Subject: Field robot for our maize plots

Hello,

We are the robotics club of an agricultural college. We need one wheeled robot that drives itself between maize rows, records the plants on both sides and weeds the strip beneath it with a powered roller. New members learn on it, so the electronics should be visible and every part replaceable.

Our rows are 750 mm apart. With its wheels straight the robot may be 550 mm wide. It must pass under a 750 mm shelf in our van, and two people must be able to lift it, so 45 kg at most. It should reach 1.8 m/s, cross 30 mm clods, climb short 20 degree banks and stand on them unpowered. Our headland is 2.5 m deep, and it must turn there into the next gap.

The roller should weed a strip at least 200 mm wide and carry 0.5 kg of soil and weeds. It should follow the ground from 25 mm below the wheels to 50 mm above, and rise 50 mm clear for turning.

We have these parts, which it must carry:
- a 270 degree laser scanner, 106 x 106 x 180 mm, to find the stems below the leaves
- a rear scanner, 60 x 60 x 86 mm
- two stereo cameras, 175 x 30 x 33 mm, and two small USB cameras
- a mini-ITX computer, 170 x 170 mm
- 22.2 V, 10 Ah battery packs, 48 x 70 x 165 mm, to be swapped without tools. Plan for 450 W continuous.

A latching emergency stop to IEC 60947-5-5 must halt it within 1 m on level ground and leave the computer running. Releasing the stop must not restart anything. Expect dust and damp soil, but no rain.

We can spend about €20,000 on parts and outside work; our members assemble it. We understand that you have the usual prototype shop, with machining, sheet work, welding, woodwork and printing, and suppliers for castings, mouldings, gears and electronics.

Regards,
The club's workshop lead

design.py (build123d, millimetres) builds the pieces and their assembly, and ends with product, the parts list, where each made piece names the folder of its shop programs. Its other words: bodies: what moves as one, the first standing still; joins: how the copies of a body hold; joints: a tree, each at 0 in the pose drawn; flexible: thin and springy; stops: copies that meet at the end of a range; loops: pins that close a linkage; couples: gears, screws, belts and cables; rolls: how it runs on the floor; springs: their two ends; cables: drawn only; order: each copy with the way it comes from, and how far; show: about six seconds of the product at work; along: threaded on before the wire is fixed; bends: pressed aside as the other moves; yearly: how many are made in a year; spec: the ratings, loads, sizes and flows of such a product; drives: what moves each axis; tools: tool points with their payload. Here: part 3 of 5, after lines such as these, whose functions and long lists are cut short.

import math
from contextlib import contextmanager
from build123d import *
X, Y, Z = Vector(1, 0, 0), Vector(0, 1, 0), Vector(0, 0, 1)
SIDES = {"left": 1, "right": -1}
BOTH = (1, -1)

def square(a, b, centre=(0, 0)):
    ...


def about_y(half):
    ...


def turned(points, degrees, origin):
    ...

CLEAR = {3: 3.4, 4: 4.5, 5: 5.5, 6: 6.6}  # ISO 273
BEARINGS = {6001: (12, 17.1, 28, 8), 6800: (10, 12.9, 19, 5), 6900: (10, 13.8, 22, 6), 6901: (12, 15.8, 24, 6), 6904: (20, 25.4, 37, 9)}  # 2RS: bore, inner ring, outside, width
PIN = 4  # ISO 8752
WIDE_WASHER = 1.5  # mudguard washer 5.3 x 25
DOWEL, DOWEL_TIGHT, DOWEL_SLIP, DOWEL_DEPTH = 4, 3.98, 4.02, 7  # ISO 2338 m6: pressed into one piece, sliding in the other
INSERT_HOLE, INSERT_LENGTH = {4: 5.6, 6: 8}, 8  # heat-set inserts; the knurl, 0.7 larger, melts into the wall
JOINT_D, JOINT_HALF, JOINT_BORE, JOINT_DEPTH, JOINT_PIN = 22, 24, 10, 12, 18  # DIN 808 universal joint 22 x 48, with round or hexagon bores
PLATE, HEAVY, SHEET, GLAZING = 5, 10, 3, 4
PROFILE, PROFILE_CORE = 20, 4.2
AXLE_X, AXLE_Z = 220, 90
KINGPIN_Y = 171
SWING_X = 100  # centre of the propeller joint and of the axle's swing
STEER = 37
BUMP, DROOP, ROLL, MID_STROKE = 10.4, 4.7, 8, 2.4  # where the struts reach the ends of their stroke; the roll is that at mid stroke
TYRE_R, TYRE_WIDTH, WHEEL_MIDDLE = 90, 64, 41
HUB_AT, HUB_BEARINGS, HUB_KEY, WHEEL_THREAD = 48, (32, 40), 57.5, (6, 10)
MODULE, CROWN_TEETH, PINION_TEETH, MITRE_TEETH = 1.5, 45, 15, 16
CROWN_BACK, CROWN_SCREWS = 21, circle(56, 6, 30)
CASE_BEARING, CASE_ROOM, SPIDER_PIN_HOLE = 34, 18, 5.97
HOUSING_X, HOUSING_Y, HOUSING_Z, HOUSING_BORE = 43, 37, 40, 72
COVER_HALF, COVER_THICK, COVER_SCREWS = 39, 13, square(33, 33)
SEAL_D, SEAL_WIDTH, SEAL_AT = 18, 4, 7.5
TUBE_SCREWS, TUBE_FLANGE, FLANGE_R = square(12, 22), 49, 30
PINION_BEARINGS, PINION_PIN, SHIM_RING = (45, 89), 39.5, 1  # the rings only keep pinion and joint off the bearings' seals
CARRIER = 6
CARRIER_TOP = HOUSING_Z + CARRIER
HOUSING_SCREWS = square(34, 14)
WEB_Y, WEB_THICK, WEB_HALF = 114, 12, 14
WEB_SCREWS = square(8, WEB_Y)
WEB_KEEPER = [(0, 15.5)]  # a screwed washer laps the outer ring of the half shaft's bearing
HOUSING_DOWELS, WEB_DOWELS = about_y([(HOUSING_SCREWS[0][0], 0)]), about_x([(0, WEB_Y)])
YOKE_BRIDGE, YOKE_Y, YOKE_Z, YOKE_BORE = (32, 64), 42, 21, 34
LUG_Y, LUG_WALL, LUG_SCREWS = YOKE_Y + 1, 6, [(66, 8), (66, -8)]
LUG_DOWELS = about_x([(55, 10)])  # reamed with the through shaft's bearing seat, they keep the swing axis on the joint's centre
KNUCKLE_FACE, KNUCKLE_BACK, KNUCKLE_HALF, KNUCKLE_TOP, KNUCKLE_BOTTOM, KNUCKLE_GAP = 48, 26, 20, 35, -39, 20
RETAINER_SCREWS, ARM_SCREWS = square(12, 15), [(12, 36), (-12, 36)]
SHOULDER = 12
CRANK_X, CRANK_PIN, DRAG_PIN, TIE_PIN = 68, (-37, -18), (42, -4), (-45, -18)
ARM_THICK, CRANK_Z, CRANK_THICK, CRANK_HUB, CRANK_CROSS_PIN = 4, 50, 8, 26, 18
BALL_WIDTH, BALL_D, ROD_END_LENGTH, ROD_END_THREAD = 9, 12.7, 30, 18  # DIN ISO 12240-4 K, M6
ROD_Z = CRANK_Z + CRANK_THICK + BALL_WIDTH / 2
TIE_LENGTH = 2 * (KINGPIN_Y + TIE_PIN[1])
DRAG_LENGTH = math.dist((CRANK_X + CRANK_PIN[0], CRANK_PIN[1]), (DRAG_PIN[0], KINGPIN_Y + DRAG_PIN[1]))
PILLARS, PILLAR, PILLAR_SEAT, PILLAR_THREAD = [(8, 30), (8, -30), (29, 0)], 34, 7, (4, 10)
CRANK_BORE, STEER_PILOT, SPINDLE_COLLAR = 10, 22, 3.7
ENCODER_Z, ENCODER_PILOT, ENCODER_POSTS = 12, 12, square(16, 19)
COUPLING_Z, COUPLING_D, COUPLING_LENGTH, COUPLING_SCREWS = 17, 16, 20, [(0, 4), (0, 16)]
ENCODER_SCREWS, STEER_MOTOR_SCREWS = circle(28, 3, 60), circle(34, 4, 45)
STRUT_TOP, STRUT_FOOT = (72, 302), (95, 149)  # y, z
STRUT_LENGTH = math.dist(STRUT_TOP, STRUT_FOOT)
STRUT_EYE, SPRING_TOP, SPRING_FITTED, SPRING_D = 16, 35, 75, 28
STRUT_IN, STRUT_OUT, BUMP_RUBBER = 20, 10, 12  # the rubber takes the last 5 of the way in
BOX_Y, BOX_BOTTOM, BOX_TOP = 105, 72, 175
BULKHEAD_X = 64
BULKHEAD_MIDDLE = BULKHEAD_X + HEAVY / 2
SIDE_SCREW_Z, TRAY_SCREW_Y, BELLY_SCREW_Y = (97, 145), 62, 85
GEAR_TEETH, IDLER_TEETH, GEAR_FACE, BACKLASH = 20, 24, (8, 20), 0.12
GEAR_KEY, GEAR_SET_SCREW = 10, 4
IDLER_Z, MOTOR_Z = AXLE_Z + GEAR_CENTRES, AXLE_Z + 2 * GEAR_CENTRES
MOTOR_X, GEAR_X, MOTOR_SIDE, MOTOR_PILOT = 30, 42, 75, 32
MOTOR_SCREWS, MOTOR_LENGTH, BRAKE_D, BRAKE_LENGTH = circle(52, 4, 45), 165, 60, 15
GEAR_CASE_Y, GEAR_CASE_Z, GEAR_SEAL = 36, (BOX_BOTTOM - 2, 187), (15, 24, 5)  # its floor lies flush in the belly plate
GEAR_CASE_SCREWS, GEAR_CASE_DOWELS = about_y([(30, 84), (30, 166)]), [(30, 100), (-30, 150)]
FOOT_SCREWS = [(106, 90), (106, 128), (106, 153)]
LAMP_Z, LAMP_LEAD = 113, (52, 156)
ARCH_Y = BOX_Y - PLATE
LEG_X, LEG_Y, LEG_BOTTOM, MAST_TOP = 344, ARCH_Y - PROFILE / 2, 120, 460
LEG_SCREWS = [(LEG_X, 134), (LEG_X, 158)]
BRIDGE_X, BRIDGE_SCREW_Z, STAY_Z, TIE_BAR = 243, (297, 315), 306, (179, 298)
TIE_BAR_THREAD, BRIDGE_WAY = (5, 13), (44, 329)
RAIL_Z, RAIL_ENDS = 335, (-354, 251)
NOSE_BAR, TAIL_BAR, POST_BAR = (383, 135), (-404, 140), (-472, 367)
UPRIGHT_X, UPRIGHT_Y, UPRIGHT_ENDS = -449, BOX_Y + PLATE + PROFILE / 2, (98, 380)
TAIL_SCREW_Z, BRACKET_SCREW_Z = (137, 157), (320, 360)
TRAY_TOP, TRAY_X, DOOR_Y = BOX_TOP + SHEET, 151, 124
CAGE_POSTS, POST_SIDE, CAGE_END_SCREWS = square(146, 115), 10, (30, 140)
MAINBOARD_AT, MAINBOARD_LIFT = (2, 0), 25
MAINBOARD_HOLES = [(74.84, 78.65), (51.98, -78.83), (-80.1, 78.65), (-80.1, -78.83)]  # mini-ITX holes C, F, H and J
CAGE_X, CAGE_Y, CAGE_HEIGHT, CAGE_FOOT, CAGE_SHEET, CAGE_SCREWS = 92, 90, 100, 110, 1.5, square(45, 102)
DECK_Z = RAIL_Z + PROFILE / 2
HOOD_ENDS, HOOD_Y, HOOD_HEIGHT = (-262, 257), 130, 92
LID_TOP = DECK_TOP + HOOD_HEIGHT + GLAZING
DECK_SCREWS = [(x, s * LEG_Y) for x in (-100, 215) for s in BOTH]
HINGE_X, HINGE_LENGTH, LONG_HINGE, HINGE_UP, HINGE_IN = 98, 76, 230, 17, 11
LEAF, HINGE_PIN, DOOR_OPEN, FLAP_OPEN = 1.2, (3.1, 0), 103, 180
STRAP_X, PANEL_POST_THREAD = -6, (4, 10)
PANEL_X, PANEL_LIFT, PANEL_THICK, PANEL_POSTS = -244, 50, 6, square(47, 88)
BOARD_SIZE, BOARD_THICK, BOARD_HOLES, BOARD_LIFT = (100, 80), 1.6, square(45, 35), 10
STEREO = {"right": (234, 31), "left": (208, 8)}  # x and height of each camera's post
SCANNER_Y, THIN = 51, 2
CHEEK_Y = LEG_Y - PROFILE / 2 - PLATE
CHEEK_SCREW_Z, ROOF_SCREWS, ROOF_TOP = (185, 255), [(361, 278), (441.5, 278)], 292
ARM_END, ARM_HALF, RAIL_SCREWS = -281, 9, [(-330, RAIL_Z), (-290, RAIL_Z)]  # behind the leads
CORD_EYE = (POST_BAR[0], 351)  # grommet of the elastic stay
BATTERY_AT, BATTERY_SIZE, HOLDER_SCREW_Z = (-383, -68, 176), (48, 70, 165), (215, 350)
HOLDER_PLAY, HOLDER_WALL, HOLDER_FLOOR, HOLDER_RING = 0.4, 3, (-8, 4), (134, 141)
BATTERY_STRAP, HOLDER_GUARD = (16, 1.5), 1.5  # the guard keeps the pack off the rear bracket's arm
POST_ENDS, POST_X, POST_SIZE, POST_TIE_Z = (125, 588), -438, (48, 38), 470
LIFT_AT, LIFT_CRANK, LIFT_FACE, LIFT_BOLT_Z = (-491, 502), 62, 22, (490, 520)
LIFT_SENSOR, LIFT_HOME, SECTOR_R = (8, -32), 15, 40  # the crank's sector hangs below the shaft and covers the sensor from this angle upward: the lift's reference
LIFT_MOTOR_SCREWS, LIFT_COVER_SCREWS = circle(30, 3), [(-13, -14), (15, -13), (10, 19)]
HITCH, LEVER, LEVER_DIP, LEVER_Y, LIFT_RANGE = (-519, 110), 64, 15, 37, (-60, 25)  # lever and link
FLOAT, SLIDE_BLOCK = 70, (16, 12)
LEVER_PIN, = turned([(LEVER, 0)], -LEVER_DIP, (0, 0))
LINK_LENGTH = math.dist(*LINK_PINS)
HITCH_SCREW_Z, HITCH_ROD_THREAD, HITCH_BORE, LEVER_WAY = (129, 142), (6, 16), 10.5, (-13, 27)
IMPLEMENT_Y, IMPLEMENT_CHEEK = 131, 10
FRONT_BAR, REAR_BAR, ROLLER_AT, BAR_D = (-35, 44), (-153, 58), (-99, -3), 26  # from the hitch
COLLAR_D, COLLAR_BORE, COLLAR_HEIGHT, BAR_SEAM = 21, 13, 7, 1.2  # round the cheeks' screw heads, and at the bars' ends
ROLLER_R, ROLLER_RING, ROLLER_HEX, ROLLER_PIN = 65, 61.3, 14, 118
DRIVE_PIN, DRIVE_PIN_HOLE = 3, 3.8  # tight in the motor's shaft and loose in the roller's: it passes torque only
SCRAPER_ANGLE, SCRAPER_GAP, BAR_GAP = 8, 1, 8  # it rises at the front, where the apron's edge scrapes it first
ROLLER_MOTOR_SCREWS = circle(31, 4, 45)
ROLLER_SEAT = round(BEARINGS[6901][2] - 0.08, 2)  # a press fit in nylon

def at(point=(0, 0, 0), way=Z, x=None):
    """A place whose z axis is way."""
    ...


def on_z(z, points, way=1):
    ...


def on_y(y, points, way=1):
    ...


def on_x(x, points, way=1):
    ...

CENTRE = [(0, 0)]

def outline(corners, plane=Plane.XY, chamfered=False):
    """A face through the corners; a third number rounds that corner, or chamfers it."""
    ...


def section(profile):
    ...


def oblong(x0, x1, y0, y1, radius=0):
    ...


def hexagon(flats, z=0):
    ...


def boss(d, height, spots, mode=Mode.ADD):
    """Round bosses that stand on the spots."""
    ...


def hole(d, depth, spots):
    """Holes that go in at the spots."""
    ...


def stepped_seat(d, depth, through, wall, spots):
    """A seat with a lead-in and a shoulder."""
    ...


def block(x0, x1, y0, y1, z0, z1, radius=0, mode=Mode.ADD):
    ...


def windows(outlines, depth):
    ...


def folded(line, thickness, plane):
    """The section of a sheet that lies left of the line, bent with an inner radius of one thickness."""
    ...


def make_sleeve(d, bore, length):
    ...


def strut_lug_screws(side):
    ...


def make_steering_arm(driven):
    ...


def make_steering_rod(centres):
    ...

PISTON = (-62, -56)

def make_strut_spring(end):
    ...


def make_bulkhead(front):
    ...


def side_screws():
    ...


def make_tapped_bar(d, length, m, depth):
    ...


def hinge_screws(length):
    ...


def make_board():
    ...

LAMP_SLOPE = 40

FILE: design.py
def make_battery_strap():
    (width, thick), pack = BATTERY_STRAP, BATTERY_SIZE[0] / 2
    wall = pack + HOLDER_PLAY + HOLDER_WALL
    with BuildPart() as strap:
        for t, mode in ((thick, Mode.ADD), (0, Mode.SUBTRACT)):
            loop = about_y([(wall + t, HOLDER_FLOOR[0] - t, t), (wall + t, HOLDER_RING[1]), (pack + t, BATTERY_SIZE[2] + t, t)])
            extrude(outline(loop, Plane.XZ), width / 2, both=True, mode=mode)
    return strap.part


# ---------------------------------------------------------------- Lift and roller


def make_lift_post():
    with BuildPart() as post:
        block(-POST_SIZE[0] / 2, POST_SIZE[0] / 2, -POST_SIZE[1] / 2, POST_SIZE[1] / 2, *POST_ENDS)
        hole(CLEAR[5], POST_SIZE[0], on_x(POST_SIZE[0] / 2, [(0, z) for z in (TAIL_BAR[1], POST_BAR[1], *LIFT_BOLT_Z)]))
    return post.part


POST_FRONT = POST_X + POST_SIZE[0] / 2
LIFT_BRACKET_LINE = [(-18, LIFT_FACE), (POST_FRONT - LIFT_AT[0], LIFT_FACE), (POST_FRONT - LIFT_AT[0], -14)]


def make_lift_bracket():
    with BuildPart() as bracket:
        extrude(folded(LIFT_BRACKET_LINE, SHEET, Plane.XY.offset(-20.5)), 48)
        extrude(outline(oblong(LIFT_SENSOR[0] - 11, LIFT_SENSOR[0] + 11, LIFT_SENSOR[1] - 11, 0, 5), Plane.XZ.offset(-LIFT_FACE)), -SHEET)
        hole(8.5, SHEET, on_y(LIFT_FACE + SHEET, [LIFT_SENSOR]))
        hole(14, SHEET, on_y(LIFT_FACE + SHEET, CENTRE))
        hole(CLEAR[5], SHEET, on_y(LIFT_FACE + SHEET, LIFT_MOTOR_SCREWS) + on_x(POST_FRONT - LIFT_AT[0] + SHEET, [(0, z - LIFT_AT[1]) for z in LIFT_BOLT_Z]))
    return bracket.part


def make_lift_motor():
    can, gearbox = [(-13, 0)], [(-21, -20, 12), (22, -20, 12), (22, 24, 5), (-21, 24)]
    with BuildPart() as motor:
        extrude(outline(gearbox, Plane.XZ.offset(14)), -14 - LIFT_FACE)
        with BuildSketch(Plane.XZ.offset(11)):
            add(outline(gearbox))
            offset(amount=-0.5, mode=Mode.SUBTRACT)
        extrude(amount=0.5, mode=Mode.SUBTRACT)  # the cover's seam
        boss(32, 4, on_y(-14, CENTRE, -1))
        fillet(motor.edges().group_by(Axis.Y)[0], 2)
        boss(5, 2, on_y(-14, LIFT_COVER_SCREWS, -1))
        hole(2.2, 1.2, on_y(-16, LIFT_COVER_SCREWS, -1))
        boss(43.6, 6, on_z(24, can))
        boss(42, 72, on_z(30, can))
        boss(43.6, 4, on_z(98, can))  # the can's rolled rim
        boss(36, 20, on_z(102, can))
        block(-50, -24, -10, 10, 106, 124, 3)  # plug
        hole(10.1, 20, on_y(LIFT_FACE, CENTRE))
        hole(5, 9, on_y(LIFT_FACE, LIFT_MOTOR_SCREWS))
    return motor.part


def make_lift_shaft():
    seat = LEVER_Y - CARRIER
    with BuildPart() as shaft:
        revolve(section([(0, LIFT_FACE - 19.9), (5, LIFT_FACE - 19.9), (5, LEVER_Y - 0.3), (3, LEVER_Y - 0.3), (3, LEVER_Y + 9, 0.5), (0, LEVER_Y + 9)]))
        for s in BOTH:
            block(-6, 6, s * 5 - 1.5, s * 5 + 1.5, seat, LEVER_Y, mode=Mode.SUBTRACT)
    return shaft.part


def make_lift_crank():
    """Its y points down on the robot."""
    edge = math.degrees(math.atan2(-LIFT_SENSOR[1], LIFT_SENSOR[0])) - LIFT_HOME
    sector = [(*turned([(r, 0)], angle, (0, 0))[0], corner) for r, angle, corner in ((SECTOR_R, edge - 48, 4), (SECTOR_R + 1, edge - 24, 20), (SECTOR_R, edge, 2), (13, edge, 3))]
    with BuildPart() as crank:
        extrude(outline([(LIFT_CRANK + 9, -8, 7), (LIFT_CRANK + 9, 8, 7), *sector, (-11, 11.5, 10), (-11, -11.5, 10)]), CARRIER)
        with BuildSketch():
            Circle(5.1)
            Rectangle(12, 7.1, mode=Mode.INTERSECT)
        extrude(amount=CARRIER, mode=Mode.SUBTRACT)
        hole(6, CARRIER, on_z(CARRIER, [(LIFT_CRANK, 0)]))
    return crank.part


def make_lift_sensor():
    with BuildPart() as sensor:
        revolve(section([(0, -30), (4, -30, 0.5), (4, 0, 0.5), (0, 0)]))
    return sensor.part


def make_lift_link():
    half, side = SLIDE_BLOCK[0] / 2, SLIDE_BLOCK[1] / 2 + 0.15
    low, high = LINK_LENGTH - half, LINK_LENGTH + FLOAT + half
    back = [(0, -5), (195, 6, 50), (330, 6, 30), (low - 6, -11, 20), (high + 7, -11, 6)]  # bowed forward, to pass the upper cross bar
    front = [(high + 7, 11, 6), (low - 6, 11, 50), (330, 17, 50), (195, 17, 50), (0, 5)]
    with BuildPart() as link:
        extrude(outline(back + front), CARRIER)
        boss(20, CARRIER, [at()])
        hole(10, CARRIER, on_z(CARRIER, CENTRE))
        windows([oblong(low, high, -side, side, 1.5)], CARRIER)
    return link.part


def make_slide_block():
    x, y = (size / 2 for size in SLIDE_BLOCK)
    with BuildPart() as slider:
        block(-x, x, -y, y, 0, CARRIER + 0.3, 2)
        block(-x, x, -y - 4, y + 4, CARRIER + 0.3, SHOULDER - 1.3, 2)
        Hole(4.1)
    return slider.part


def make_hitch_block():
    face = UPRIGHT_X - PROFILE / 2 - HITCH[0]
    with BuildPart() as hitch:
        extrude(outline([(-13, -13, 12), (face, -13), (face, 44), (32, 40, 6), (4, 13, 8), (-13, 13, 12)]), PROFILE)
        hole(HITCH_BORE, PROFILE, on_z(PROFILE, CENTRE))
        for z in HITCH_SCREW_Z:
            hole(CLEAR[5], HEAVY, on_x(face, [(z - HITCH[1], PROFILE / 2)]))
            hole(11, 70, on_x(face - HEAVY, [(z - HITCH[1], PROFILE / 2)]))
    return hitch.part


def make_roller_cheek(driven):
    with BuildPart() as cheek:
        extrude(outline([(0, -10), (0, 10), (-18, 22, 10), (FRONT_BAR[0], 48), (REAR_BAR[0], 60), (-160, 46), (-114, -22, 16), (-60, -10, 20)]), IMPLEMENT_CHEEK)
        boss(BAR_D, IMPLEMENT_CHEEK, on_z(0, [(0, 0), FRONT_BAR, REAR_BAR]))
        boss(44, IMPLEMENT_CHEEK, on_z(0, [ROLLER_AT]))
        collars = on_z(0 if driven else IMPLEMENT_CHEEK, [(0, 0), FRONT_BAR, REAR_BAR], -1 if driven else 1)
        boss(COLLAR_D, COLLAR_HEIGHT, collars)
        boss(COLLAR_BORE, COLLAR_HEIGHT, collars, Mode.SUBTRACT)
        hole(CLEAR[6], IMPLEMENT_CHEEK, on_z(IMPLEMENT_CHEEK, [FRONT_BAR, REAR_BAR]))
        hole(HITCH_BORE, IMPLEMENT_CHEEK, on_z(IMPLEMENT_CHEEK, CENTRE))
        windows([oblong(-23, -15, 5, 8, 1.5)], IMPLEMENT_CHEEK)
        if driven:
            stepped_seat(ROLLER_SEAT, BEARINGS[6901][3], 20, 7, on_z(IMPLEMENT_CHEEK, [ROLLER_AT]))
            hole(CLEAR[3], IMPLEMENT_CHEEK, on_z(IMPLEMENT_CHEEK, turned(ROLLER_MOTOR_SCREWS, 0, ROLLER_AT)))
        hole(12.3 if driven else 10, IMPLEMENT_CHEEK, on_z(IMPLEMENT_CHEEK, [ROLLER_AT]))
    return cheek.part


def drum_room():
    hole(2 * (ROLLER_R + BAR_GAP), 2 * IMPLEMENT_Y, on_y(IMPLEMENT_Y, [ROLLER_AT]))


def make_lever_bar():
    edge = ROLLER_R + SCRAPER_GAP
    blade = turned([(edge, 0), (edge + 1.2, 0), (edge + 12, 7), (edge + 10, 28), (edge + 1, 28)], SCRAPER_ANGLE, ROLLER_AT)
    tip = [(*corner, 8) for corner in turned([(LEVER + 10, -9), (LEVER + 10, 9)], -LEVER_DIP, (0, 0))]
    with BuildPart() as bar:
        boss(BAR_D, 2 * IMPLEMENT_Y, on_y(-IMPLEMENT_Y, [FRONT_BAR]))
        chamfer(bar.edges().filter_by(GeomType.CIRCLE), BAR_SEAM)
        extrude(outline([(-31, 40), (-26, 40), (-22, 14), (-26, 14)], Plane.XZ), IMPLEMENT_Y - 3, both=True)  # apron
        extrude(outline([(-40, 38), (-12, -14, 12), *tip, (10, 18, 20), (-28, 52)], Plane.XZ.offset(-LEVER_Y)), 14)
        drum_room()
        extrude(outline(blade, Plane.XZ), IMPLEMENT_Y - 4, both=True)
        hole(HITCH_BORE, 14, on_y(LEVER_Y, CENTRE))
        hole(8, 14, on_y(LEVER_Y, [LEVER_WAY]))
        hole(INSERT_HOLE[6], 14, on_y(LEVER_Y, [LEVER_PIN]))
        for s in BOTH:
            hole(INSERT_HOLE[6], 14, on_y(s * IMPLEMENT_Y, [FRONT_BAR], s))
    return bar.part


def make_roller_bar():
    with BuildPart() as bar:
        boss(BAR_D, 2 * IMPLEMENT_Y, on_y(-IMPLEMENT_Y, [REAR_BAR]))
        chamfer(bar.edges().filter_by(GeomType.CIRCLE), BAR_SEAM)
        drum_room()
        for s in BOTH:
            hole(INSERT_HOLE[6], 14, on_y(s * IMPLEMENT_Y, [REAR_BAR], s))
    return bar.part


def make_roller_ring():
    with BuildPart() as ring:
        revolve(section([(ROLLER_R - 10, 0), (ROLLER_R, 0), (ROLLER_R, ROLLER_RING), (ROLLER_R - 3, ROLLER_RING), (ROLLER_R - 3, 4), (ROLLER_R - 10, 4)]))
        with BuildSketch():
            with PolarLocations(30, 6):
                Rectangle(56, 9)
        extrude(amount=4)
        with BuildSketch():
            with PolarLocations(ROLLER_R / 2, 6):
                Rectangle(ROLLER_R - 4, 3)
        extrude(amount=20)  # a rib behind each spoke
        boss(24, ROLLER_RING, [at()])
        extrude(hexagon(ROLLER_HEX + 0.4), ROLLER_RING, mode=Mode.SUBTRACT)
        mesh = Solid.extrude(hexagon(6), Z * 6)
        add([Rot(0, 0, 12 * k + 6) * at((ROLLER_R - 5, 0, z), X, Z) * mesh for k in range(30) for z in (11, 25, 39, 53)], mode=Mode.SUBTRACT)
    return ring.part


ROLLER_HEX_END = IMPLEMENT_Y - 1.5
IDLE_JOURNAL = [(0, -IMPLEMENT_Y - 8), (3.97, -IMPLEMENT_Y - 8, 0.5), (3.97, -ROLLER_HEX_END)]
DRIVEN_JOURNAL = [(6.9, ROLLER_HEX_END), (6.9, IMPLEMENT_Y), (6.005, IMPLEMENT_Y), (6.005, IMPLEMENT_Y + 6, 0.4), (0, IMPLEMENT_Y + 6)]
ROLLER_BORE = (8.8, 27)  # free of the motor's shaft


def make_roller_shaft():
    with BuildPart() as shaft:
        extrude(hexagon(ROLLER_HEX), ROLLER_HEX_END, both=True)
        revolve(section(IDLE_JOURNAL + DRIVEN_JOURNAL))
        hole(*ROLLER_BORE, on_z(DRIVEN_JOURNAL[-1][1], CENTRE))
        hole(DRIVE_PIN_HOLE, 20, on_y(10, [(0, ROLLER_PIN)]))
    return shaft.part


def make_roller_motor():
    with BuildPart() as motor:
        revolve(section([(4.05, -3), (6, -3), (6, 0), (18.5, 0), (18.5, 28), (17, 28), (17, 62, 1.5), (0, 62), (0, 10), (4.05, 10)]))
        hole(3, 8, on_z(0, ROLLER_MOTOR_SCREWS, -1))
    return motor.part


def make_roller_motor_shaft():
    with BuildPart() as shaft:
        revolve(section([(0, -29), (3.99, -29, 0.5), (3.99, 9.9), (0, 9.9)]))
        hole(DRIVE_PIN, 20, on_y(10, [(0, ROLLER_PIN - IMPLEMENT_Y - IMPLEMENT_CHEEK)]))
    return shaft.part


# ---------------------------------------------------------------- Pieces that are sizes of one pattern


def make_drag_arm():
    return make_steering_arm(True)


def make_track_arm():
    return make_steering_arm(False)


def make_rod_end_post():
    return make_sleeve(10, 6.2, ROD_Z - BALL_WIDTH / 2 - KNUCKLE_TOP - ARM_THICK)


def make_drag_link():
    return make_steering_rod(DRAG_LENGTH)


def make_tie_rod():
    return make_steering_rod(TIE_LENGTH)


def make_strut_spacer():
    return make_sleeve(16, 6.2, BRIDGE_X - HEAVY / 2 - AXLE_X - STRUT_EYE / 2)


def make_front_spring():
    return make_strut_spring("front")


def make_rear_spring():
    return make_strut_spring("rear")


def make_front_bulkhead():
    return make_bulkhead(True)


def make_rear_bulkhead():
    return make_bulkhead(False)


def make_arch_tie_bar():
    return make_tapped_bar(12, 2 * ARCH_Y, *TIE_BAR_THREAD)


def make_controller_board():
    return make_board()


def make_power_board():
    return make_board()


def make_panel_post():
    return make_tapped_bar(8, PANEL_LIFT, *PANEL_POST_THREAD)


def make_tall_camera_post():
    return make_sleeve(20, CLEAR[6], STEREO["right"][1])


def make_short_camera_post():
    return make_sleeve(20, CLEAR[6], STEREO["left"][1])


def make_scanner_spacer():
    return make_sleeve(10, CLEAR[5], CHEEK_Y - SCANNER_Y - THIN)


def make_hitch_rod():
    return make_tapped_bar(10, 2 * (IMPLEMENT_Y + IMPLEMENT_CHEEK), *HITCH_ROD_THREAD)


def make_motor_cheek():
    return make_roller_cheek(True)


def make_bearing_cheek():
    return make_roller_cheek(False)


# ---------------------------------------------------------------- Where each copy goes, in the order of assembly

places, bodies, joins = {}, {"frame": []}, []
joints, loops, couples, springs, bends, stops, drives, wheels = [], [], [], [], [], [], [], []


def axis_of(spot, way=Z):
    return (spot * Pos(Vector(way))).position - spot.position


def listed(vector):
    return [round(v, 4) + 0.0 for v in vector]

class Bench:
    """Puts copies on a body, in the coordinates of base, and keeps the steps."""

    def __init__(self, body="frame", base=Location(), steps=None):
        self.body, self.base, self.steps = body, base, [] if steps is None else steps

    def point(self, point=(0, 0, 0)):
        return listed((self.base * Pos(Vector(point))).position)

    def way(self, way):
        return listed(axis_of(self.base, way))

    def on(self, shift=Location(), body=None):
        return Bench(body or self.body, self.base * shift, self.steps)

    def unit(self, parts, way, travel):
        """Copies (piece, spot, body) that go in together."""
        names = []
        for piece, spot, body in parts:
            places.setdefault(piece, []).append(self.base * spot)
            names.append(f"{piece}-{len(places[piece])}")
            bodies.setdefault(body or self.body, []).append(names[-1])
        self.steps.append({"put": names, "from": self.way(way), "travel": travel})
        return names

    def put(self, piece, spot=Location(), way=None, travel=60, **joined):
        name, = self.unit([(piece, spot, None)], axis_of(spot) if way is None else way, travel)
        joins.extend([name, other, how] for how, others in joined.items() for other in ([others] if isinstance(others, str) else others))
        return name

    def strap(self, piece, spot, **joined):
        """A band that is drawn tight round its work."""
        self.steps[-1] = {"put": [self.put(piece, spot, **joined)], "in_place": "tied"}

    def by_way_of(self, *moves):
        """The last step takes several straight moves, given from its place outward."""
        self.steps[-1] = {"put": self.steps[-1]["put"], "path": [self.way(move) for move in moves]}

    def each(self, piece, spots, way=None, travel=20):
        return self.unit([(piece, spot, None) for spot in spots], axis_of(spots[0]) if way is None else way, travel)

    def screws(self, kind, m, length, spots, travel=None):
        return self.each(f"{kind} screw M{m}x{length}", spots, travel=travel or length + 2)

    def bolts(self, kind, m, length, grip, spots):
        self.screws(kind, m, length, spots)
        self.each(f"Lock nut M{m}", [spot * Pos(0, 0, -grip) * Rot(180, 0, 0) for spot in spots], travel=length - grip + 1)

    def dowels(self, length, host, spots):
        for spot in spots:
            self.put(f"Dowel {DOWEL}x{length}", spot * Pos(0, 0, -DOWEL_DEPTH), travel=length + 2, press=host)

    def washered(self, kind, length, spots, travel=20):
        self.each("Washer M5", spots, travel=travel)
        self.screws(kind, 5, length, [spot * Pos(0, 0, 1) for spot in spots], travel)

    def slot_nuts(self, points, face, along, travel):
        self.each("Slot nut", [at(p, face, along) for p in points], along, travel)

    def bearing(self, number, spot, way, outer_body, inner_body, travel=30):
        return self.unit([(f"Bearing {number} outer", spot, outer_body), (f"Bearing {number} inner", spot, inner_body)], way, travel)

    @contextmanager
    def group(self, way, travel, body=None, shift=Location()):
        """What is built aside, and then comes from way."""
        aside = Bench(body or self.body, self.base * shift)
        yield aside
        first = next(step["put"][0] for step in aside.steps if "put" in step).lstrip("@")
        self.steps += [{"group": f"{first} set", "steps": aside.steps}, {"put": [f"@{first} set"], "from": self.way(way), "travel": travel}]

    def joint(self, name, on, moves, point, axis, kind="hinge", **words):
        joints.append({"name": name, "type": kind, "on": on, "moves": moves, "at": self.point(point), "axis": self.way(axis), **words})

    def loop(self, first, second, point, axis, **words):
        loops.append({"between": [first, second], "at": self.point(point), "axis": self.way(axis), **words})

    def universal_joint(self, name, driver, driven, way, yoke="Joint input yoke"):
        """Centred on this bench, between the body toward -z and the one toward +z."""
        self.unit([(yoke, Rot(180, 0, 0), driver), ("Joint cross", at(), name), ("Joint output yoke", Rot(0, 0, 90), driven),
                   ("Boot inner half", Rot(180, 0, 0), driver), ("Boot outer half", at(), driven)], way, 60)
        self.joint(name, driver, name, (0, 0, 0), X)
        self.loop(name, driven, (0, 8.5, 0), Y)

    def spring_pin(self, z, hub, way=X, length=JOINT_D):
        return self.put(f"Spring pin {PIN}x{length}", at(Z * z - way * (length / 2), way), travel=length + 3, press=hub)


def last(piece):
    return f"{piece}-{len(places[piece])}"


def pressed(rings, housing, shaft):
    """A ring whose seat is None is a sliding fit."""
    joins.extend([ring, seat, "press"] for ring, seat in zip(rings, (housing, shaft)) if seat)


def flank(side, y, thickness, x=0, z=0):
    """An upright plate drawn in x and z, from y outward."""
    return at((x, y + thickness if side > 0 else -y, z), -Y)


def build_transfer(bench):
    line, idler, motor = (bench.on(at((0, 0, z), X, Z), body) for z, body in ((AXLE_Z, "through shaft"), (IDLER_Z, "idler"), (MOTOR_Z, "drive")))
    for part in (motor, idler, line):
        part.joint(part.body, "frame", part.body, (0, 0, 0), Z)

    def keyed_gear(part):
        part.put("Key", Pos(0, 0, GEAR_X + GEAR_KEY))
        part.by_way_of(X * 5, Z * 60)
        gear = part.put("Transfer gear", Pos(0, 0, GEAR_X))
        part.screws("Set", 4, 6, on_y(12, [(0, GEAR_X + GEAR_SET_SCREW)]), GEAR_CASE_Y)
        return gear

    front = bench.put("Front bulkhead", at((BULKHEAD_X + HEAVY, 0, 0), -X, -Y), Z)
    front_rings = line.bearing(6901, Pos(0, 0, BULKHEAD_X), -Z, "frame", None)
    idler_rings = idler.bearing(6900, Pos(0, 0, BULKHEAD_X), -Z, "frame", None)
    with line.group(-Z, 60) as g:
        shaft = g.put("Through shaft")
        low_gear = keyed_gear(g)
    with idler.group(-Z, 60) as g:
        idler_gear = g.put("Idler gear", Pos(0, 0, GEAR_X) * Rot(0, 0, 180 / IDLER_TEETH))
        pressed(g.bearing(6900, Pos(0, 0, MOTOR_X + HEAVY - BEARINGS[6900][3]), -Z, "frame", None), None, idler_gear)
    with bench.group(-X, 170) as g:
        case = g.put("Gear case", at((MOTOR_X, 0, 0), X))
        g.put("Gear case seal", at((MOTOR_X + HEAVY, 0, AXLE_Z), -X), X, press=case)
        g.dowels(16, case, on_x(BULKHEAD_X, GEAR_CASE_DOWELS))
        flange = at((MOTOR_X, 0, MOTOR_Z), X)
        *unit, _ = g.unit([("Drive motor", flange, None), ("Drive shaft", at(flange.position, X, Z), "drive"), ("Drive brake", flange * Pos(0, 0, -MOTOR_LENGTH), None)], -X, 50)
        g.screws("Cap", 5, 20, on_x(MOTOR_X + HEAVY, [(y, MOTOR_Z + z) for y, z in MOTOR_SCREWS]), 50)
        top_gear = keyed_gear(g.on(motor.base, "drive"))
        g.screws("Button", 6, 12, on_y(-GEAR_CASE_Y, [(GEAR_X + GEAR_SET_SCREW, MOTOR_Z)], -1))
    bench.screws("Cap", 5, 20, on_x(BULKHEAD_X + HEAVY, GEAR_CASE_SCREWS))
    with bench.group(-X, 100) as g:
        rear = g.put("Rear bulkhead", at((-BULKHEAD_X - HEAVY, 0, 0), X))
        pressed(g.bearing(6901, at((-BULKHEAD_X, 0, AXLE_Z), -X), X, "frame", "through shaft"), rear, shaft)
    pressed(front_rings, front, shaft)
    pressed(idler_rings, front, idler_gear)
    couples.append({"follows": "idler", "drive": "drive", "ratio": -GEAR_TEETH / IDLER_TEETH, "between": [idler_gear, top_gear]})
    couples.append({"follows": "through shaft", "drive": "idler", "ratio": -IDLER_TEETH / GEAR_TEETH, "between": [low_gear, idler_gear]})
    # The brake closes whenever its current fails: 5 N m here, 167 N at the tyres. It holds on 25 degrees, and stops from 2 m/s in 0.5 m.
    drives.append({"joint": "drive", "by": unit, "rated": 3.1, "peak": 12, "speed": 3820, "brake": True})  # 220 W at 3185 rpm through 5:1; 2 m/s, 9 N m a wheel at peak


def build_differential(g, end):
    """Along z, which is the axle's y."""
    case = g.put("Differential case")
    sides = {"right": g.on(body=f"{end} right half shaft").put("Side gear", Rot(180, 0, 0), Z)}
    g.each("Spider pad", [Rot(0, 0, 90 + 90 * s) for s in BOTH], Z, 60)
    spiders = [g.on(body=f"{end} spider {k + 1}").put("Spider gear", at(way=X * s, x=Z) * Rot(0, 0, 180 / MITRE_TEETH), Z) for k, s in enumerate(BOTH)]
    crown = g.put("Crown wheel", way=-Z, travel=80)
    g.put("Spider pin", at((-22.5, 0, 0), X), press=case)
    sides["left"] = g.on(body=f"{end} left half shaft").put("Side gear")
    lid = g.put("Differential lid")
    g.screws("Cap", 4, 14, on_z(CROWN_BACK + 8, CROWN_SCREWS))
    rings = {s: (g.bearing(6904, at(Z * s * CASE_BEARING, Z * s), Z * s, f"{end} axle", None), trunnion) for s, trunnion in ((1, lid), (-1, case))}
    g.joint(g.body, f"{end} axle", g.body, (0, 0, 0), Z)
    for side in SIDES:
        g.joint(f"{end} {side} half shaft", g.body, f"{end} {side} half shaft", (0, 0, 0), Z)
    for k, s in enumerate(BOTH):
        g.joint(f"{end} spider {k + 1}", g.body, f"{end} spider {k + 1}", (0, 0, 0), X * s)
        couples.append({"follows": f"{end} spider {k + 1}", "drive": f"{end} left half shaft", "ratio": -1, "between": [spiders[k], sides["left"]]})
    couples.append({"follows": f"{end} right half shaft", "drive": f"{end} spider 1", "ratio": 1, "between": [sides["right"], spiders[0]]})
    return crown, rings


def build_pinion(g, end, crown):
    """Along z, which points from the axle to the middle of the vehicle."""
    centre, turning = AXLE_X - SWING_X, f"{end} pinion"
    tube = g.put("Pinion tube")
    with g.group(-Z, 90, turning) as p:
        shaft = p.put("Pinion shaft")
        pressed(p.bearing(6900, Pos(0, 0, PINION_BEARINGS[0]), -Z, g.body, None), tube, shaft)
        p.put("Shim ring", Pos(0, 0, PINION_BEARINGS[0] - SHIM_RING), -Z)
        pinion = p.put("Bevel pinion", way=-Z)
        p.spring_pin(PINION_PIN, pinion, length=18)
    g.put("Pinion shim", Pos(0, 0, HOUSING_X), -Z, 30)
    pressed(g.bearing(6900, Pos(0, 0, PINION_BEARINGS[1]), Z, None, turning), tube, shaft)
    g.on(body=turning).put("Shim ring", Pos(0, 0, centre - JOINT_HALF - SHIM_RING))
    g.joint(turning, f"{end} axle", turning, (0, 0, PINION_BEARINGS[0]), -Z)
    g.on(Pos(0, 0, centre) * Rot(180, 0, 0)).universal_joint(f"{end} propeller joint", "through shaft", turning, -Z, "Joint sliding yoke")
    g.on(body=turning).spring_pin(centre - JOINT_PIN, last("Joint output yoke"))
    couples.append({"follows": f"{end} differential", "drive": turning, "ratio": PINION_TEETH / CROWN_TEETH, "between": [crown, pinion]})
    return tube


def build_wheel_end(axle, end, side):
    s, half, wheel, knuckle_body = SIDES[side], f"{end} {side} half shaft", f"{end} {side} wheel", f"{end} {side} knuckle"
    kingpin = Pos(0, s * KINGPIN_Y, 0)
    axle.joint(f"{end} {side} kingpin", axle.body, knuckle_body, kingpin.position, Z)
    axle.joint(wheel, knuckle_body, wheel, (0, s * (KINGPIN_Y + WHEEL_MIDDLE), 0), Y if end == "front" else -Y)
    with axle.group(Y * s, 200, knuckle_body, kingpin) as g:  # all presses are made on the bench; the wheel end then slides into the axle by hand
        k, outer, inner = g.on(Rot(0, 0, 90 - 90 * s)), g.on(shaft_line(s), wheel), g.on(shaft_line(s), half)
        knuckle = k.put("Knuckle")
        rings = [k.bearing(6001, at((0, y, 0), Y), Y, None, wheel) for y in HUB_BEARINGS]
        k.put("Bearing retainer", at((0, KNUCKLE_FACE, 0), Y))
        k.screws("Button", 3, 8, on_y(KNUCKLE_FACE + THIN, RETAINER_SCREWS))
        stub = outer.put("Stub axle", way=-Z, travel=90)  # up to its collar, with the inner rings backed through the retainer
        for pair in rings:
            pressed(pair, knuckle, stub)
        outer.universal_joint(f"{end} {side} wheel joint", half, wheel, -Z)
        outer.spring_pin(JOINT_PIN, last("Joint output yoke"))
        inner.put("Half shaft", Pos(0, 0, -KINGPIN_Y), -Z, 20)
        inner.spring_pin(-JOINT_PIN, last("Joint input yoke"))
        if s > 0:
            g.put("Drag arm", Pos(0, 0, KNUCKLE_TOP))
        else:
            g.put("Track arm", at((0, 0, KNUCKLE_TOP + ARM_THICK), -Z), Z)
        k.screws("Button", 5, 12, on_z(KNUCKLE_TOP + ARM_THICK, ARM_SCREWS))
    for way in BOTH:
        axle.on(kingpin, knuckle_body).put("Pivot screw", at(Z * way * (KNUCKLE_TOP + SHOULDER), Z * way), travel=26)
    hub = axle.on(shaft_line(s) * Pos(0, 0, KINGPIN_Y), wheel)
    hub.put("Key", Pos(0, 0, HUB_KEY), X, 60)
    hub.put("Wheel hub", Pos(0, 0, HUB_AT))


def build_steering_rod(axle, name, piece, start, finish, way, travel):
    """A rod with two ball ends between two pins (body, x, y)."""
    a, b = (Vector(x, y, ROD_Z) for _, x, y in (start, finish))
    along = (b - a).normalized()
    with axle.group(way, travel, name) as g:
        g.put(piece, at(a + along * ROD_END_THREAD, along, Z))
        for body, centre, inward in ((start[0], a, along), (finish[0], b, -along)):
            g.put("Jam nut", at(centre + inward * ROD_END_LENGTH, inward, Z), -inward, 20)
            g.unit([("Rod end", at(centre, Z, inward), None), ("Rod end ball", at(centre), body)], -inward, 20)
    axle.joint(name, start[0], name, a, along, "ball")
    axle.loop(name, finish[0], b, Z, type="ball")
    for body, x, y in (start, finish):
        pin, top = axle.on(Pos(x, y, 0), body), ROD_Z + BALL_WIDTH / 2
        if body.endswith("knuckle"):
            pin.put("Rod end post", Pos(0, 0, KNUCKLE_TOP + ARM_THICK), X * (x / abs(x)), 25)
            pin.bolts("Cap", 6, 40, top - KNUCKLE_TOP, on_z(top, CENTRE))
        else:
            pin.screws("Cap", 6, 16, on_z(top, CENTRE))


def shaft_line(s):
    return at(way=Y * s, x=-X)


def pillar_screws(post, z, way):
    post.each("Heavy washer M4", on_z(z, PILLARS, way))
    post.screws("Button", 4, 10, on_z(z + 1.6 * way, PILLARS, way))


def build_steering_drive(post, end, crank):
    """The crank runs in the gearbox above and in its own bearing below; the encoder follows it through a flexible coupling."""
    face, pointing = CARRIER_TOP + PILLAR + PLATE, Rot(0, 0, math.degrees(math.atan2(CRANK_PIN[1], CRANK_PIN[0])))
    with post.group(Z, 70) as g:
        g.put("Steering plate", Pos(0, 0, face - PLATE))
        motor = g.unit([("Steering motor", Pos(0, 0, face), None), ("Steering shaft", Pos(0, 0, face) * pointing, crank)], Z, 40)
        g.screws("Button", 3, 12, on_z(face - PLATE, STEER_MOTOR_SCREWS, -1))
        arm = g.on(Pos(0, 0, CRANK_Z) * pointing, crank)
        with arm.group(-Z, 30) as c:
            hub = c.put("Steering crank")
            spindle = c.put("Crank spindle", way=-Z, press=hub)
            pressed(c.bearing(6800, at((0, 0, -SPINDLE_COLLAR), -Z), -Z, post.body, None), None, spindle)
        arm.spring_pin(CRANK_CROSS_PIN, hub, Y)
    pillar_screws(post, face, 1)
    coupling = post.on(Pos(0, 0, COUPLING_Z), crank)
    coupling.put("Encoder coupling", way=-Z)
    coupling.screws("Set", 3, 5, on_x(COUPLING_D / 2 - 0.01, COUPLING_SCREWS[1:]))
    with post.group(-Z, 40, shift=Pos(0, 0, ENCODER_Z)) as g:
        g.put("Encoder plate")
        g.unit([("Encoder", at(), None), ("Encoder shaft", at(), crank)], -Z, 30)
        g.screws("Button", 3, 8, on_z(SHEET, ENCODER_SCREWS))
    post.screws("Button", 3, 8, on_z(ENCODER_Z, ENCODER_POSTS, -1))
    coupling.screws("Set", 3, 5, on_x(COUPLING_D / 2 - 0.5, COUPLING_SCREWS[:1]))
    post.joint(f"{end} steering", post.body, crank, (0, 0, CRANK_Z), -Z, range=[-STEER, STEER])
    drives.append({"joint": f"{end} steering", "by": motor, "rated": 10, "peak": 14, "speed": 110})


def build_axle(axle, end):
    swing, crank = SWING_X - AXLE_X, f"{end} crank"
    axle.joint(f"{end} suspension", "frame", f"{end} yoke", (swing, 0, 0), -Y, range=[-DROOP, BUMP])
    axle.joint(f"{end} axle roll", f"{end} yoke", axle.body, (swing + sum(YOKE_BRIDGE) / 2, 0, 0), X, range=[-ROLL, ROLL])
    housing = axle.put("Axle housing")
    for s in (-1, 1):
        if s < 0:
            with axle.group(Y, 100, f"{end} differential", shaft_line(1)) as g:
                crown, rings = build_differential(g, end)
        with axle.group(Y * s, 30, shift=at((0, s * HOUSING_Y, 0), Y * s)) as g:
            cover = g.put("Housing cover")
            g.put("Shaft seal", Pos(0, 0, SEAL_AT), -Z, press=cover)
            g.put("Case shim", Pos(0, 0, CASE_BEARING + BEARINGS[6904][3] - HOUSING_Y), -Z)
        pressed(rings[s][0], cover, rings[s][1])
        axle.screws("Cap", 4, 20, on_y(s * (HOUSING_Y + COVER_THICK), COVER_SCREWS, s))
    with axle.group(-X, 40, shift=at(way=-X, x=Z)) as g:
        tube = build_pinion(g, end, crown)
    axle.screws("Cap", 4, 12, on_x(-TUBE_FLANGE, TUBE_SCREWS, -1))
    with axle.group(-X, 110, f"{end} yoke", Pos(swing, 0, 0)) as g:
        yoke = g.put("Swing yoke")
        for x, way in zip(YOKE_BRIDGE, (-1, 1)):
            g.put("Roll bush", at((x, 0, 0), X * way), press=yoke)
    axle.put("Circlip", at((swing + YOKE_BRIDGE[0] - 2.15, 0, 0), -X, Z), travel=70, snap=tube)
    for s in BOTH:
        with axle.group(Y * s, 30, "frame") as g:
            lug = g.put("Swing lug", Pos(BULKHEAD_X + HEAVY - AXLE_X, s * LUG_Y, 0) * Rot(90 - 90 * s, 0, 0))
            g.put("Pivot bush", at((swing, s * LUG_Y, 0), -Y * s), press=lug)
        axle.on(body=f"{end} yoke").put("Pivot screw", at((swing, s * (LUG_Y + LUG_WALL + 1), 0), Y * s))
    for s in BOTH:
        axle.dowels(12, housing, on_z(s * HOUSING_Z, HOUSING_DOWELS, s))
    with axle.group(-Z, 100) as g:
        plate = g.put("Carrier bottom", Pos(0, 0, -CARRIER_TOP))
        for side, s in SIDES.items():
            g.put("Pivot bush", Pos(0, s * KINGPIN_Y, -HOUSING_Z), press=plate)
            with g.group(Z, 20) as w:
                on_web = w.on(at((0, s * (WEB_Y - WEB_THICK / 2), 0), Y * s))
                web = on_web.put("Carrier web")
                pressed(w.bearing(6900, at((0, s * WEB_Y, 0), Y * s), Y * s, None, f"{end} {side} half shaft"), web, None)
                on_web.each("Heavy washer M4", on_z(WEB_THICK, WEB_KEEPER))
                on_web.screws("Button", 4, 10, on_z(WEB_THICK + 1.6, WEB_KEEPER))
                w.dowels(12, web, [at((0, s * WEB_Y, way * HOUSING_Z), Z * way) for way in BOTH])
        g.screws("Button", 5, 16, on_z(-CARRIER_TOP, WEB_SCREWS, -1))
    axle.screws("Button", 5, 16, on_z(-CARRIER_TOP, HOUSING_SCREWS, -1))
    with axle.group(Z, 60) as g:
        plate = g.put("Carrier top", Pos(0, 0, HOUSING_Z))
        for s in BOTH:
            g.put("Pivot bush", at((0, s * KINGPIN_Y, HOUSING_Z), -Z), press=plate)
            g.put("Strut lug", at((STRUT_EYE / 2, s * STRUT_FOOT[0], CARRIER_TOP), X), Z)
            g.screws("Cap", 4, 12, on_z(HOUSING_Z, strut_lug_screws(s), -1))
        post = g.on(Pos(CRANK_X, 0, 0))
        post.each("Motor pillar", on_z(CARRIER_TOP, PILLARS))
        pillar_screws(post, HOUSING_Z, -1)
        post.each("Tall standoff", on_z(HOUSING_Z, ENCODER_POSTS, -1))
    axle.screws("Button", 5, 16, on_z(CARRIER_TOP, HOUSING_SCREWS + WEB_SCREWS))
    for side in SIDES:
        build_wheel_end(axle, end, side)
    build_steering_drive(axle.on(Pos(CRANK_X, 0, 0)), end, crank)
    build_steering_rod(axle, f"{end} drag link", "Drag link", (crank, CRANK_X + CRANK_PIN[0], CRANK_PIN[1]), (f"{end} left knuckle", DRAG_PIN[0], KINGPIN_Y + DRAG_PIN[1]), Z, 160)


def build_strut(bench, end, side):
    s, name = SIDES[side], f"{end} {side} strut"
    top, foot = (Vector(AXLE_X, s * y, z) for y, z in (STRUT_TOP, STRUT_FOOT))
    strut, seat = at(top, top - foot), -SPRING_TOP - SPRING_FITTED
    with bench.group(top - foot, 220, name) as g:
        damper, rod, rubber, *_ = g.unit([("Strut body", strut, None), ("Strut rod", strut, f"{name} rod"), ("Bump rubber", strut * Pos(0, 0, seat), f"{name} rod"),
                                          ("Strut ball", at(top, X), "frame"), ("Strut ball", at(foot, X), f"{end} axle")], Z, 20)
        bends.append([rubber, damper])
        spring = g.on(strut).put(f"{end.capitalize()} spring", Pos(0, 0, seat), -Z, 140)
        g.on(strut, f"{name} rod").put("Spring seat", Pos(0, 0, seat), -X, 35)
    bench.put("Strut spacer", at(top + X * (STRUT_EYE / 2), X), Z)
    bench.screws("Cap", 6, 35, [at(top - X * (STRUT_EYE / 2), -X)])
    bench.on(body=f"{end} axle").screws("Cap", 6, 25, [at(foot - X * (STRUT_EYE / 2), -X)])
    line = bench.on(strut)
    line.joint(name, "frame", name, (0, 0, 0), Z, "ball")
    line.joint(f"{name} stroke", name, f"{name} rod", (0, 0, PISTON[0]), Z, "slide", range=[-STRUT_OUT, STRUT_IN])
    line.loop(f"{name} rod", f"{end} axle", (0, 0, -STRUT_LENGTH), X, type="ball")
    stops.append({"joint": f"{end} axle roll", "at": -s * ROLL, "between": [rod, damper]})
    stops.append({"joint": f"{end} suspension", "at": BUMP if s > 0 else -DROOP, "between": [rod, damper]})
    springs.append({"copy": spring, "from": [name, line.point((0, 0, -SPRING_TOP))], "to": [f"{name} rod", line.point((0, 0, seat))]})


def build_end(bench, end):
    """An axle under its pair of arches; the rear one is the front one turned round."""
    middle = Pos(AXLE_X, 0, AXLE_Z)
    for spot in on_x(BULKHEAD_X, [(s * y, AXLE_Z + z) for y, z in LUG_DOWELS for s in BOTH]):
        bench.put(f"Dowel {DOWEL}x16", spot, travel=18, press=last(f"{end.capitalize()} bulkhead"))
    with bench.group(X, 60, f"{end} axle", middle) as g:
        build_axle(g, end)
    bench.screws("Cap", 5, 16, on_x(BULKHEAD_X + HEAVY + LUG_WALL, [(s * y, AXLE_Z + z) for y, z in LUG_SCREWS for s in BOTH]))
    with bench.group(Z, 260) as g:
        bridge = g.put("Strut bridge", at((BRIDGE_X - HEAVY / 2, 0, 0), X))
        for spot in on_x(BRIDGE_X + HEAVY / 2, about_y([BRIDGE_WAY])):
            g.put("Bridge grommet", spot, snap=bridge)
        for s in BOTH:
            g.put("Arch", flank(s, ARCH_Y, PLATE), Y * s)
            g.screws("Cap", 5, 16, on_y(s * BOX_Y, [(BRIDGE_X, z) for z in BRIDGE_SCREW_Z], s))
            if end == "front":
                g.put("Mast stay", flank(s, LEG_Y - HEAVY / 2, HEAVY, BRIDGE_X + HEAVY / 2, STAY_Z), X)
                g.screws("Cap", 5, 20, on_x(BRIDGE_X - HEAVY / 2, [(s * LEG_Y, STAY_Z)], -1))
    for side in SIDES:
        build_strut(bench, end, side)
    ends = [(f"{end} {side} knuckle", TIE_PIN[0], s * TIE_LENGTH / 2) for side, s in SIDES.items()]
    build_steering_rod(bench.on(middle), f"{end} tie rod", "Tie rod", *ends, Y, 420)
    bench.put("Arch tie bar", at((TIE_BAR[0], -ARCH_Y, TIE_BAR[1]), Y), Z)
    for s in BOTH:
        bench.screws("Button", 5, 16, on_y(s * BOX_Y, [TIE_BAR], s))


def build_frame(bench):
    outside = BOX_Y + PLATE
    bench.put("Belly plate", Pos(0, 0, BOX_BOTTOM - THIN), -Z)
    bench.screws("Button", 4, 10, on_z(BOX_BOTTOM - THIN, square(BULKHEAD_MIDDLE, BELLY_SCREW_Y), -1))
    for s in BOTH:
        plate = bench.put("Side plate", at((0, s * BOX_Y, 0), Y * s, -X * s), travel=160)
        bench.screws("Flat", 5, 16, on_y(s * outside, side_screws(), s))
        bench.screws("Flat", 5, 10, on_y(s * outside, [(e * x, z) for x, z in FOOT_SCREWS for e in BOTH], s))
        bench.put("Small grommet", at((-s * LAMP_LEAD[0], s * outside, LAMP_LEAD[1]), Y * s), travel=10, snap=plate)
        bench.put("Side lamp", at((s * 8, s * outside, LAMP_Z), Y * s), glue=plate)
        for e, leg, cheek in ((1, "Mast leg", "Nose plate"), (-1, "Rear leg", "Tail plate")):
            with bench.group(X * e, 40) as g:
                g.put(leg, Pos(e * LEG_X, s * LEG_Y, LEG_BOTTOM))
                g.slot_nuts([(e * x, s * ARCH_Y, z) for x, z in LEG_SCREWS], Y * s, -Z, 60)
                if e > 0:
                    g.slot_nuts([(LEG_X, s * (CHEEK_Y + PLATE), z) for z in CHEEK_SCREW_Z], -Y * s, -Z, 160)
            bench.put(cheek, flank(s, BOX_Y, PLATE), Y * s)
            bench.screws("Button", 5, 16, on_y(s * outside, [(e * x, z) for x, z in LEG_SCREWS], s))
        with bench.group(Y * s, 40) as g:
            g.put("Upright", Pos(UPRIGHT_X, s * UPRIGHT_Y, UPRIGHT_ENDS[0]))
            g.slot_nuts([(UPRIGHT_X, s * outside, z) for z in TAIL_SCREW_Z + BRACKET_SCREW_Z], -Y * s, Z, 260)
            g.slot_nuts([(UPRIGHT_X - PROFILE / 2, s * UPRIGHT_Y, z) for z in HITCH_SCREW_Z], -X, -Z, 60)
            if s < 0:
                g.slot_nuts([(UPRIGHT_X + PROFILE / 2, -UPRIGHT_Y, z) for z in HOLDER_SCREW_Z], X, Z, 180)
            bracket = g.put("Rear bracket", flank(s, BOX_Y, PLATE), -Y * s)
            g.screws("Button", 5, 10, on_y(s * BOX_Y, [(UPRIGHT_X, z) for z in BRACKET_SCREW_Z], -s))
            if s < 0:
                g.put("Small grommet", at((CORD_EYE[0], -outside, CORD_EYE[1]), -Y), travel=10, snap=bracket)
                g.put("Battery holder", Pos(*BATTERY_AT), X, 170)
                g.washered("Cap", 16, on_x(UPRIGHT_X + PROFILE / 2 + HEAVY, [(-UPRIGHT_Y, z) for z in HOLDER_SCREW_Z]))
            g.put("Hitch block", flank(s, outside, PROFILE, *HITCH), -X)
            g.washered("Cap", 16, on_x(UPRIGHT_X - PROFILE / 2 - HEAVY, [(s * UPRIGHT_Y, z) for z in HITCH_SCREW_Z], -1), 90)
            top = g.on(Pos(UPRIGHT_X, s * UPRIGHT_Y, UPRIGHT_ENDS[1]))
            holder = top.put("Lamp holder")
            top.each("Button screw M5x16", on_z(5, CENTRE), travel=50)
            top.put("Tail lamp", Pos(10, 0, 5) * Rot(0, LAMP_SLOPE, 0) * Pos(-14, 0, 0), glue=holder)
        bench.screws("Button", 5, 10, on_y(s * BOX_Y, [(UPRIGHT_X, z) for z in TAIL_SCREW_Z], -s))
    for (x, z), way, washer in ((NOSE_BAR, Z, WIDE_WASHER), (TAIL_BAR, -Z, 0), (POST_BAR, Z, 0)):
        bench.put("Cross bar", at((x, -BOX_Y, z), Y), way, 90)
        for s in BOTH:
            if washer:
                bench.put("Wide washer", at((x, s * outside, z), Y * s))
            bench.screws("Button", 5, 16, on_y(s * (outside + washer), [(x, z)], s))


def hinged(g, size, length):
    g.unit([(f"{size} hinge base", at(), "frame"), (f"{size} hinge leaf", at(), None)], Y, 30)
    g.bolts("Button", 3, 10, LEAF + GLAZING, on_y(LEAF, [(x, HINGE_UP) for x in hinge_screws(length)]))


def build_doors(bench):
    """Flaps and doors fold down outward; hook-and-loop straps keep them shut."""
    for side, s in SIDES.items():
        facing = Rot(0, 0, 90 - 90 * s)
        flap, door = (bench.on(facing * Pos(0, y, z), f"{side} {name}") for name, y, z in (("flap", HOOD_Y, DECK_Z), ("door", DOOR_Y, BOX_TOP)))
        with flap.group(Y, 40) as g:
            flap_panel = g.put("Hood flap", facing * flank(s, -GLAZING, GLAZING))
            for e in BOTH:
                hinged(g.on(Pos(e * HINGE_X, 0, 0)), "Short", HINGE_LENGTH)
        flap.on(body="frame").screws("Button", 3, 6, on_z(-LEAF, [(e * HINGE_X + x, -HINGE_IN) for x in hinge_screws(HINGE_LENGTH)[::2] for e in BOTH], -1))
        with door.group(Y, 140) as g:
            door_panel = g.put("Cage door", at(way=-Y))
            hinged(g, "Long", LONG_HINGE)
        door.on(body="frame").screws("Button", 3, 6, on_z(-LEAF, [(x, -HINGE_IN) for x in hinge_screws(LONG_HINGE)], -1))
        edge = Pos(STRAP_X, s * HOOD_Y, LID_TOP) * facing
        flap_strap = bench.on(body=flap.body).put("Flap strap", edge, Y * s, glue=flap_panel)
        door_strap = bench.on(body=door.body).put("Door strap", edge, Y * s, glue=door_panel)
        door.joint(door.body, "frame", door.body, (0, *HINGE_PIN), -X, range=[0, DOOR_OPEN], holds_by=[door_strap, flap_strap])
        flap.joint(flap.body, "frame", flap.body, (HINGE_X, *HINGE_PIN), -X, range=[0, FLAP_OPEN], holds_by=[flap_strap, last("Hood lid")], after={door.body: 90})


def build_cage(bench):
    with bench.group(Z, 300) as g:
        g.put("Tray", Pos(0, 0, BOX_TOP))
        g.each("Cage post", on_z(TRAY_TOP, CAGE_POSTS))
        g.screws("Button", 4, 12, on_z(BOX_TOP, CAGE_POSTS, -1))
        g.on(Pos(*MAINBOARD_AT)).each("Tall standoff", on_z(TRAY_TOP, MAINBOARD_HOLES))
    bench.screws("Button", 4, 12, on_z(TRAY_TOP, square(BULKHEAD_MIDDLE, TRAY_SCREW_Y)))
    bench.put("Computer", Pos(*MAINBOARD_AT, TRAY_TOP + MAINBOARD_LIFT), travel=280)
    bench.on(Pos(*MAINBOARD_AT)).screws("Button", 3, 6, on_z(TRAY_TOP + MAINBOARD_LIFT + BOARD_THICK, MAINBOARD_HOLES))
    bench.put("Computer cage", Pos(0, 0, TRAY_TOP), travel=300)
    bench.screws("Button", 3, 6, on_z(TRAY_TOP + CAGE_SHEET, CAGE_SCREWS))
    for e in BOTH:
        bench.put("Cage end", at((e * TRAY_X, 0, TRAY_TOP), X * e, Y * e), Z, 300)
        bench.screws("Button", 3, 10, on_x(e * (TRAY_X + GLAZING), [(s * CAGE_POSTS[0][1], TRAY_TOP + z) for z in CAGE_END_SCREWS for s in BOTH], e))
    for s in BOTH:
        with bench.group(Z, 150) as g:
            g.put("Deck rail", at((RAIL_ENDS[0], s * LEG_Y, RAIL_Z), X, Z))
            g.slot_nuts([(e * BRIDGE_X, s * ARCH_Y, RAIL_Z) for e in BOTH], Y * s, X, 520)
            g.slot_nuts([(x, s * ARCH_Y, z) for x, z in RAIL_SCREWS], Y * s, -X, 80)
            g.slot_nuts([(x, y, DECK_Z) for x, y in DECK_SCREWS if y * s > 0], Z, X, 380)
        bench.screws("Button", 5, 10, on_y(s * BOX_Y, [(e * BRIDGE_X, RAIL_Z) for e in BOTH], s))
        bench.put("Rail packer", flank(s, ARCH_Y, PLATE), Z, 30)
        bench.screws("Button", 5, 16, on_y(s * (BOX_Y + PLATE), RAIL_SCREWS, s))
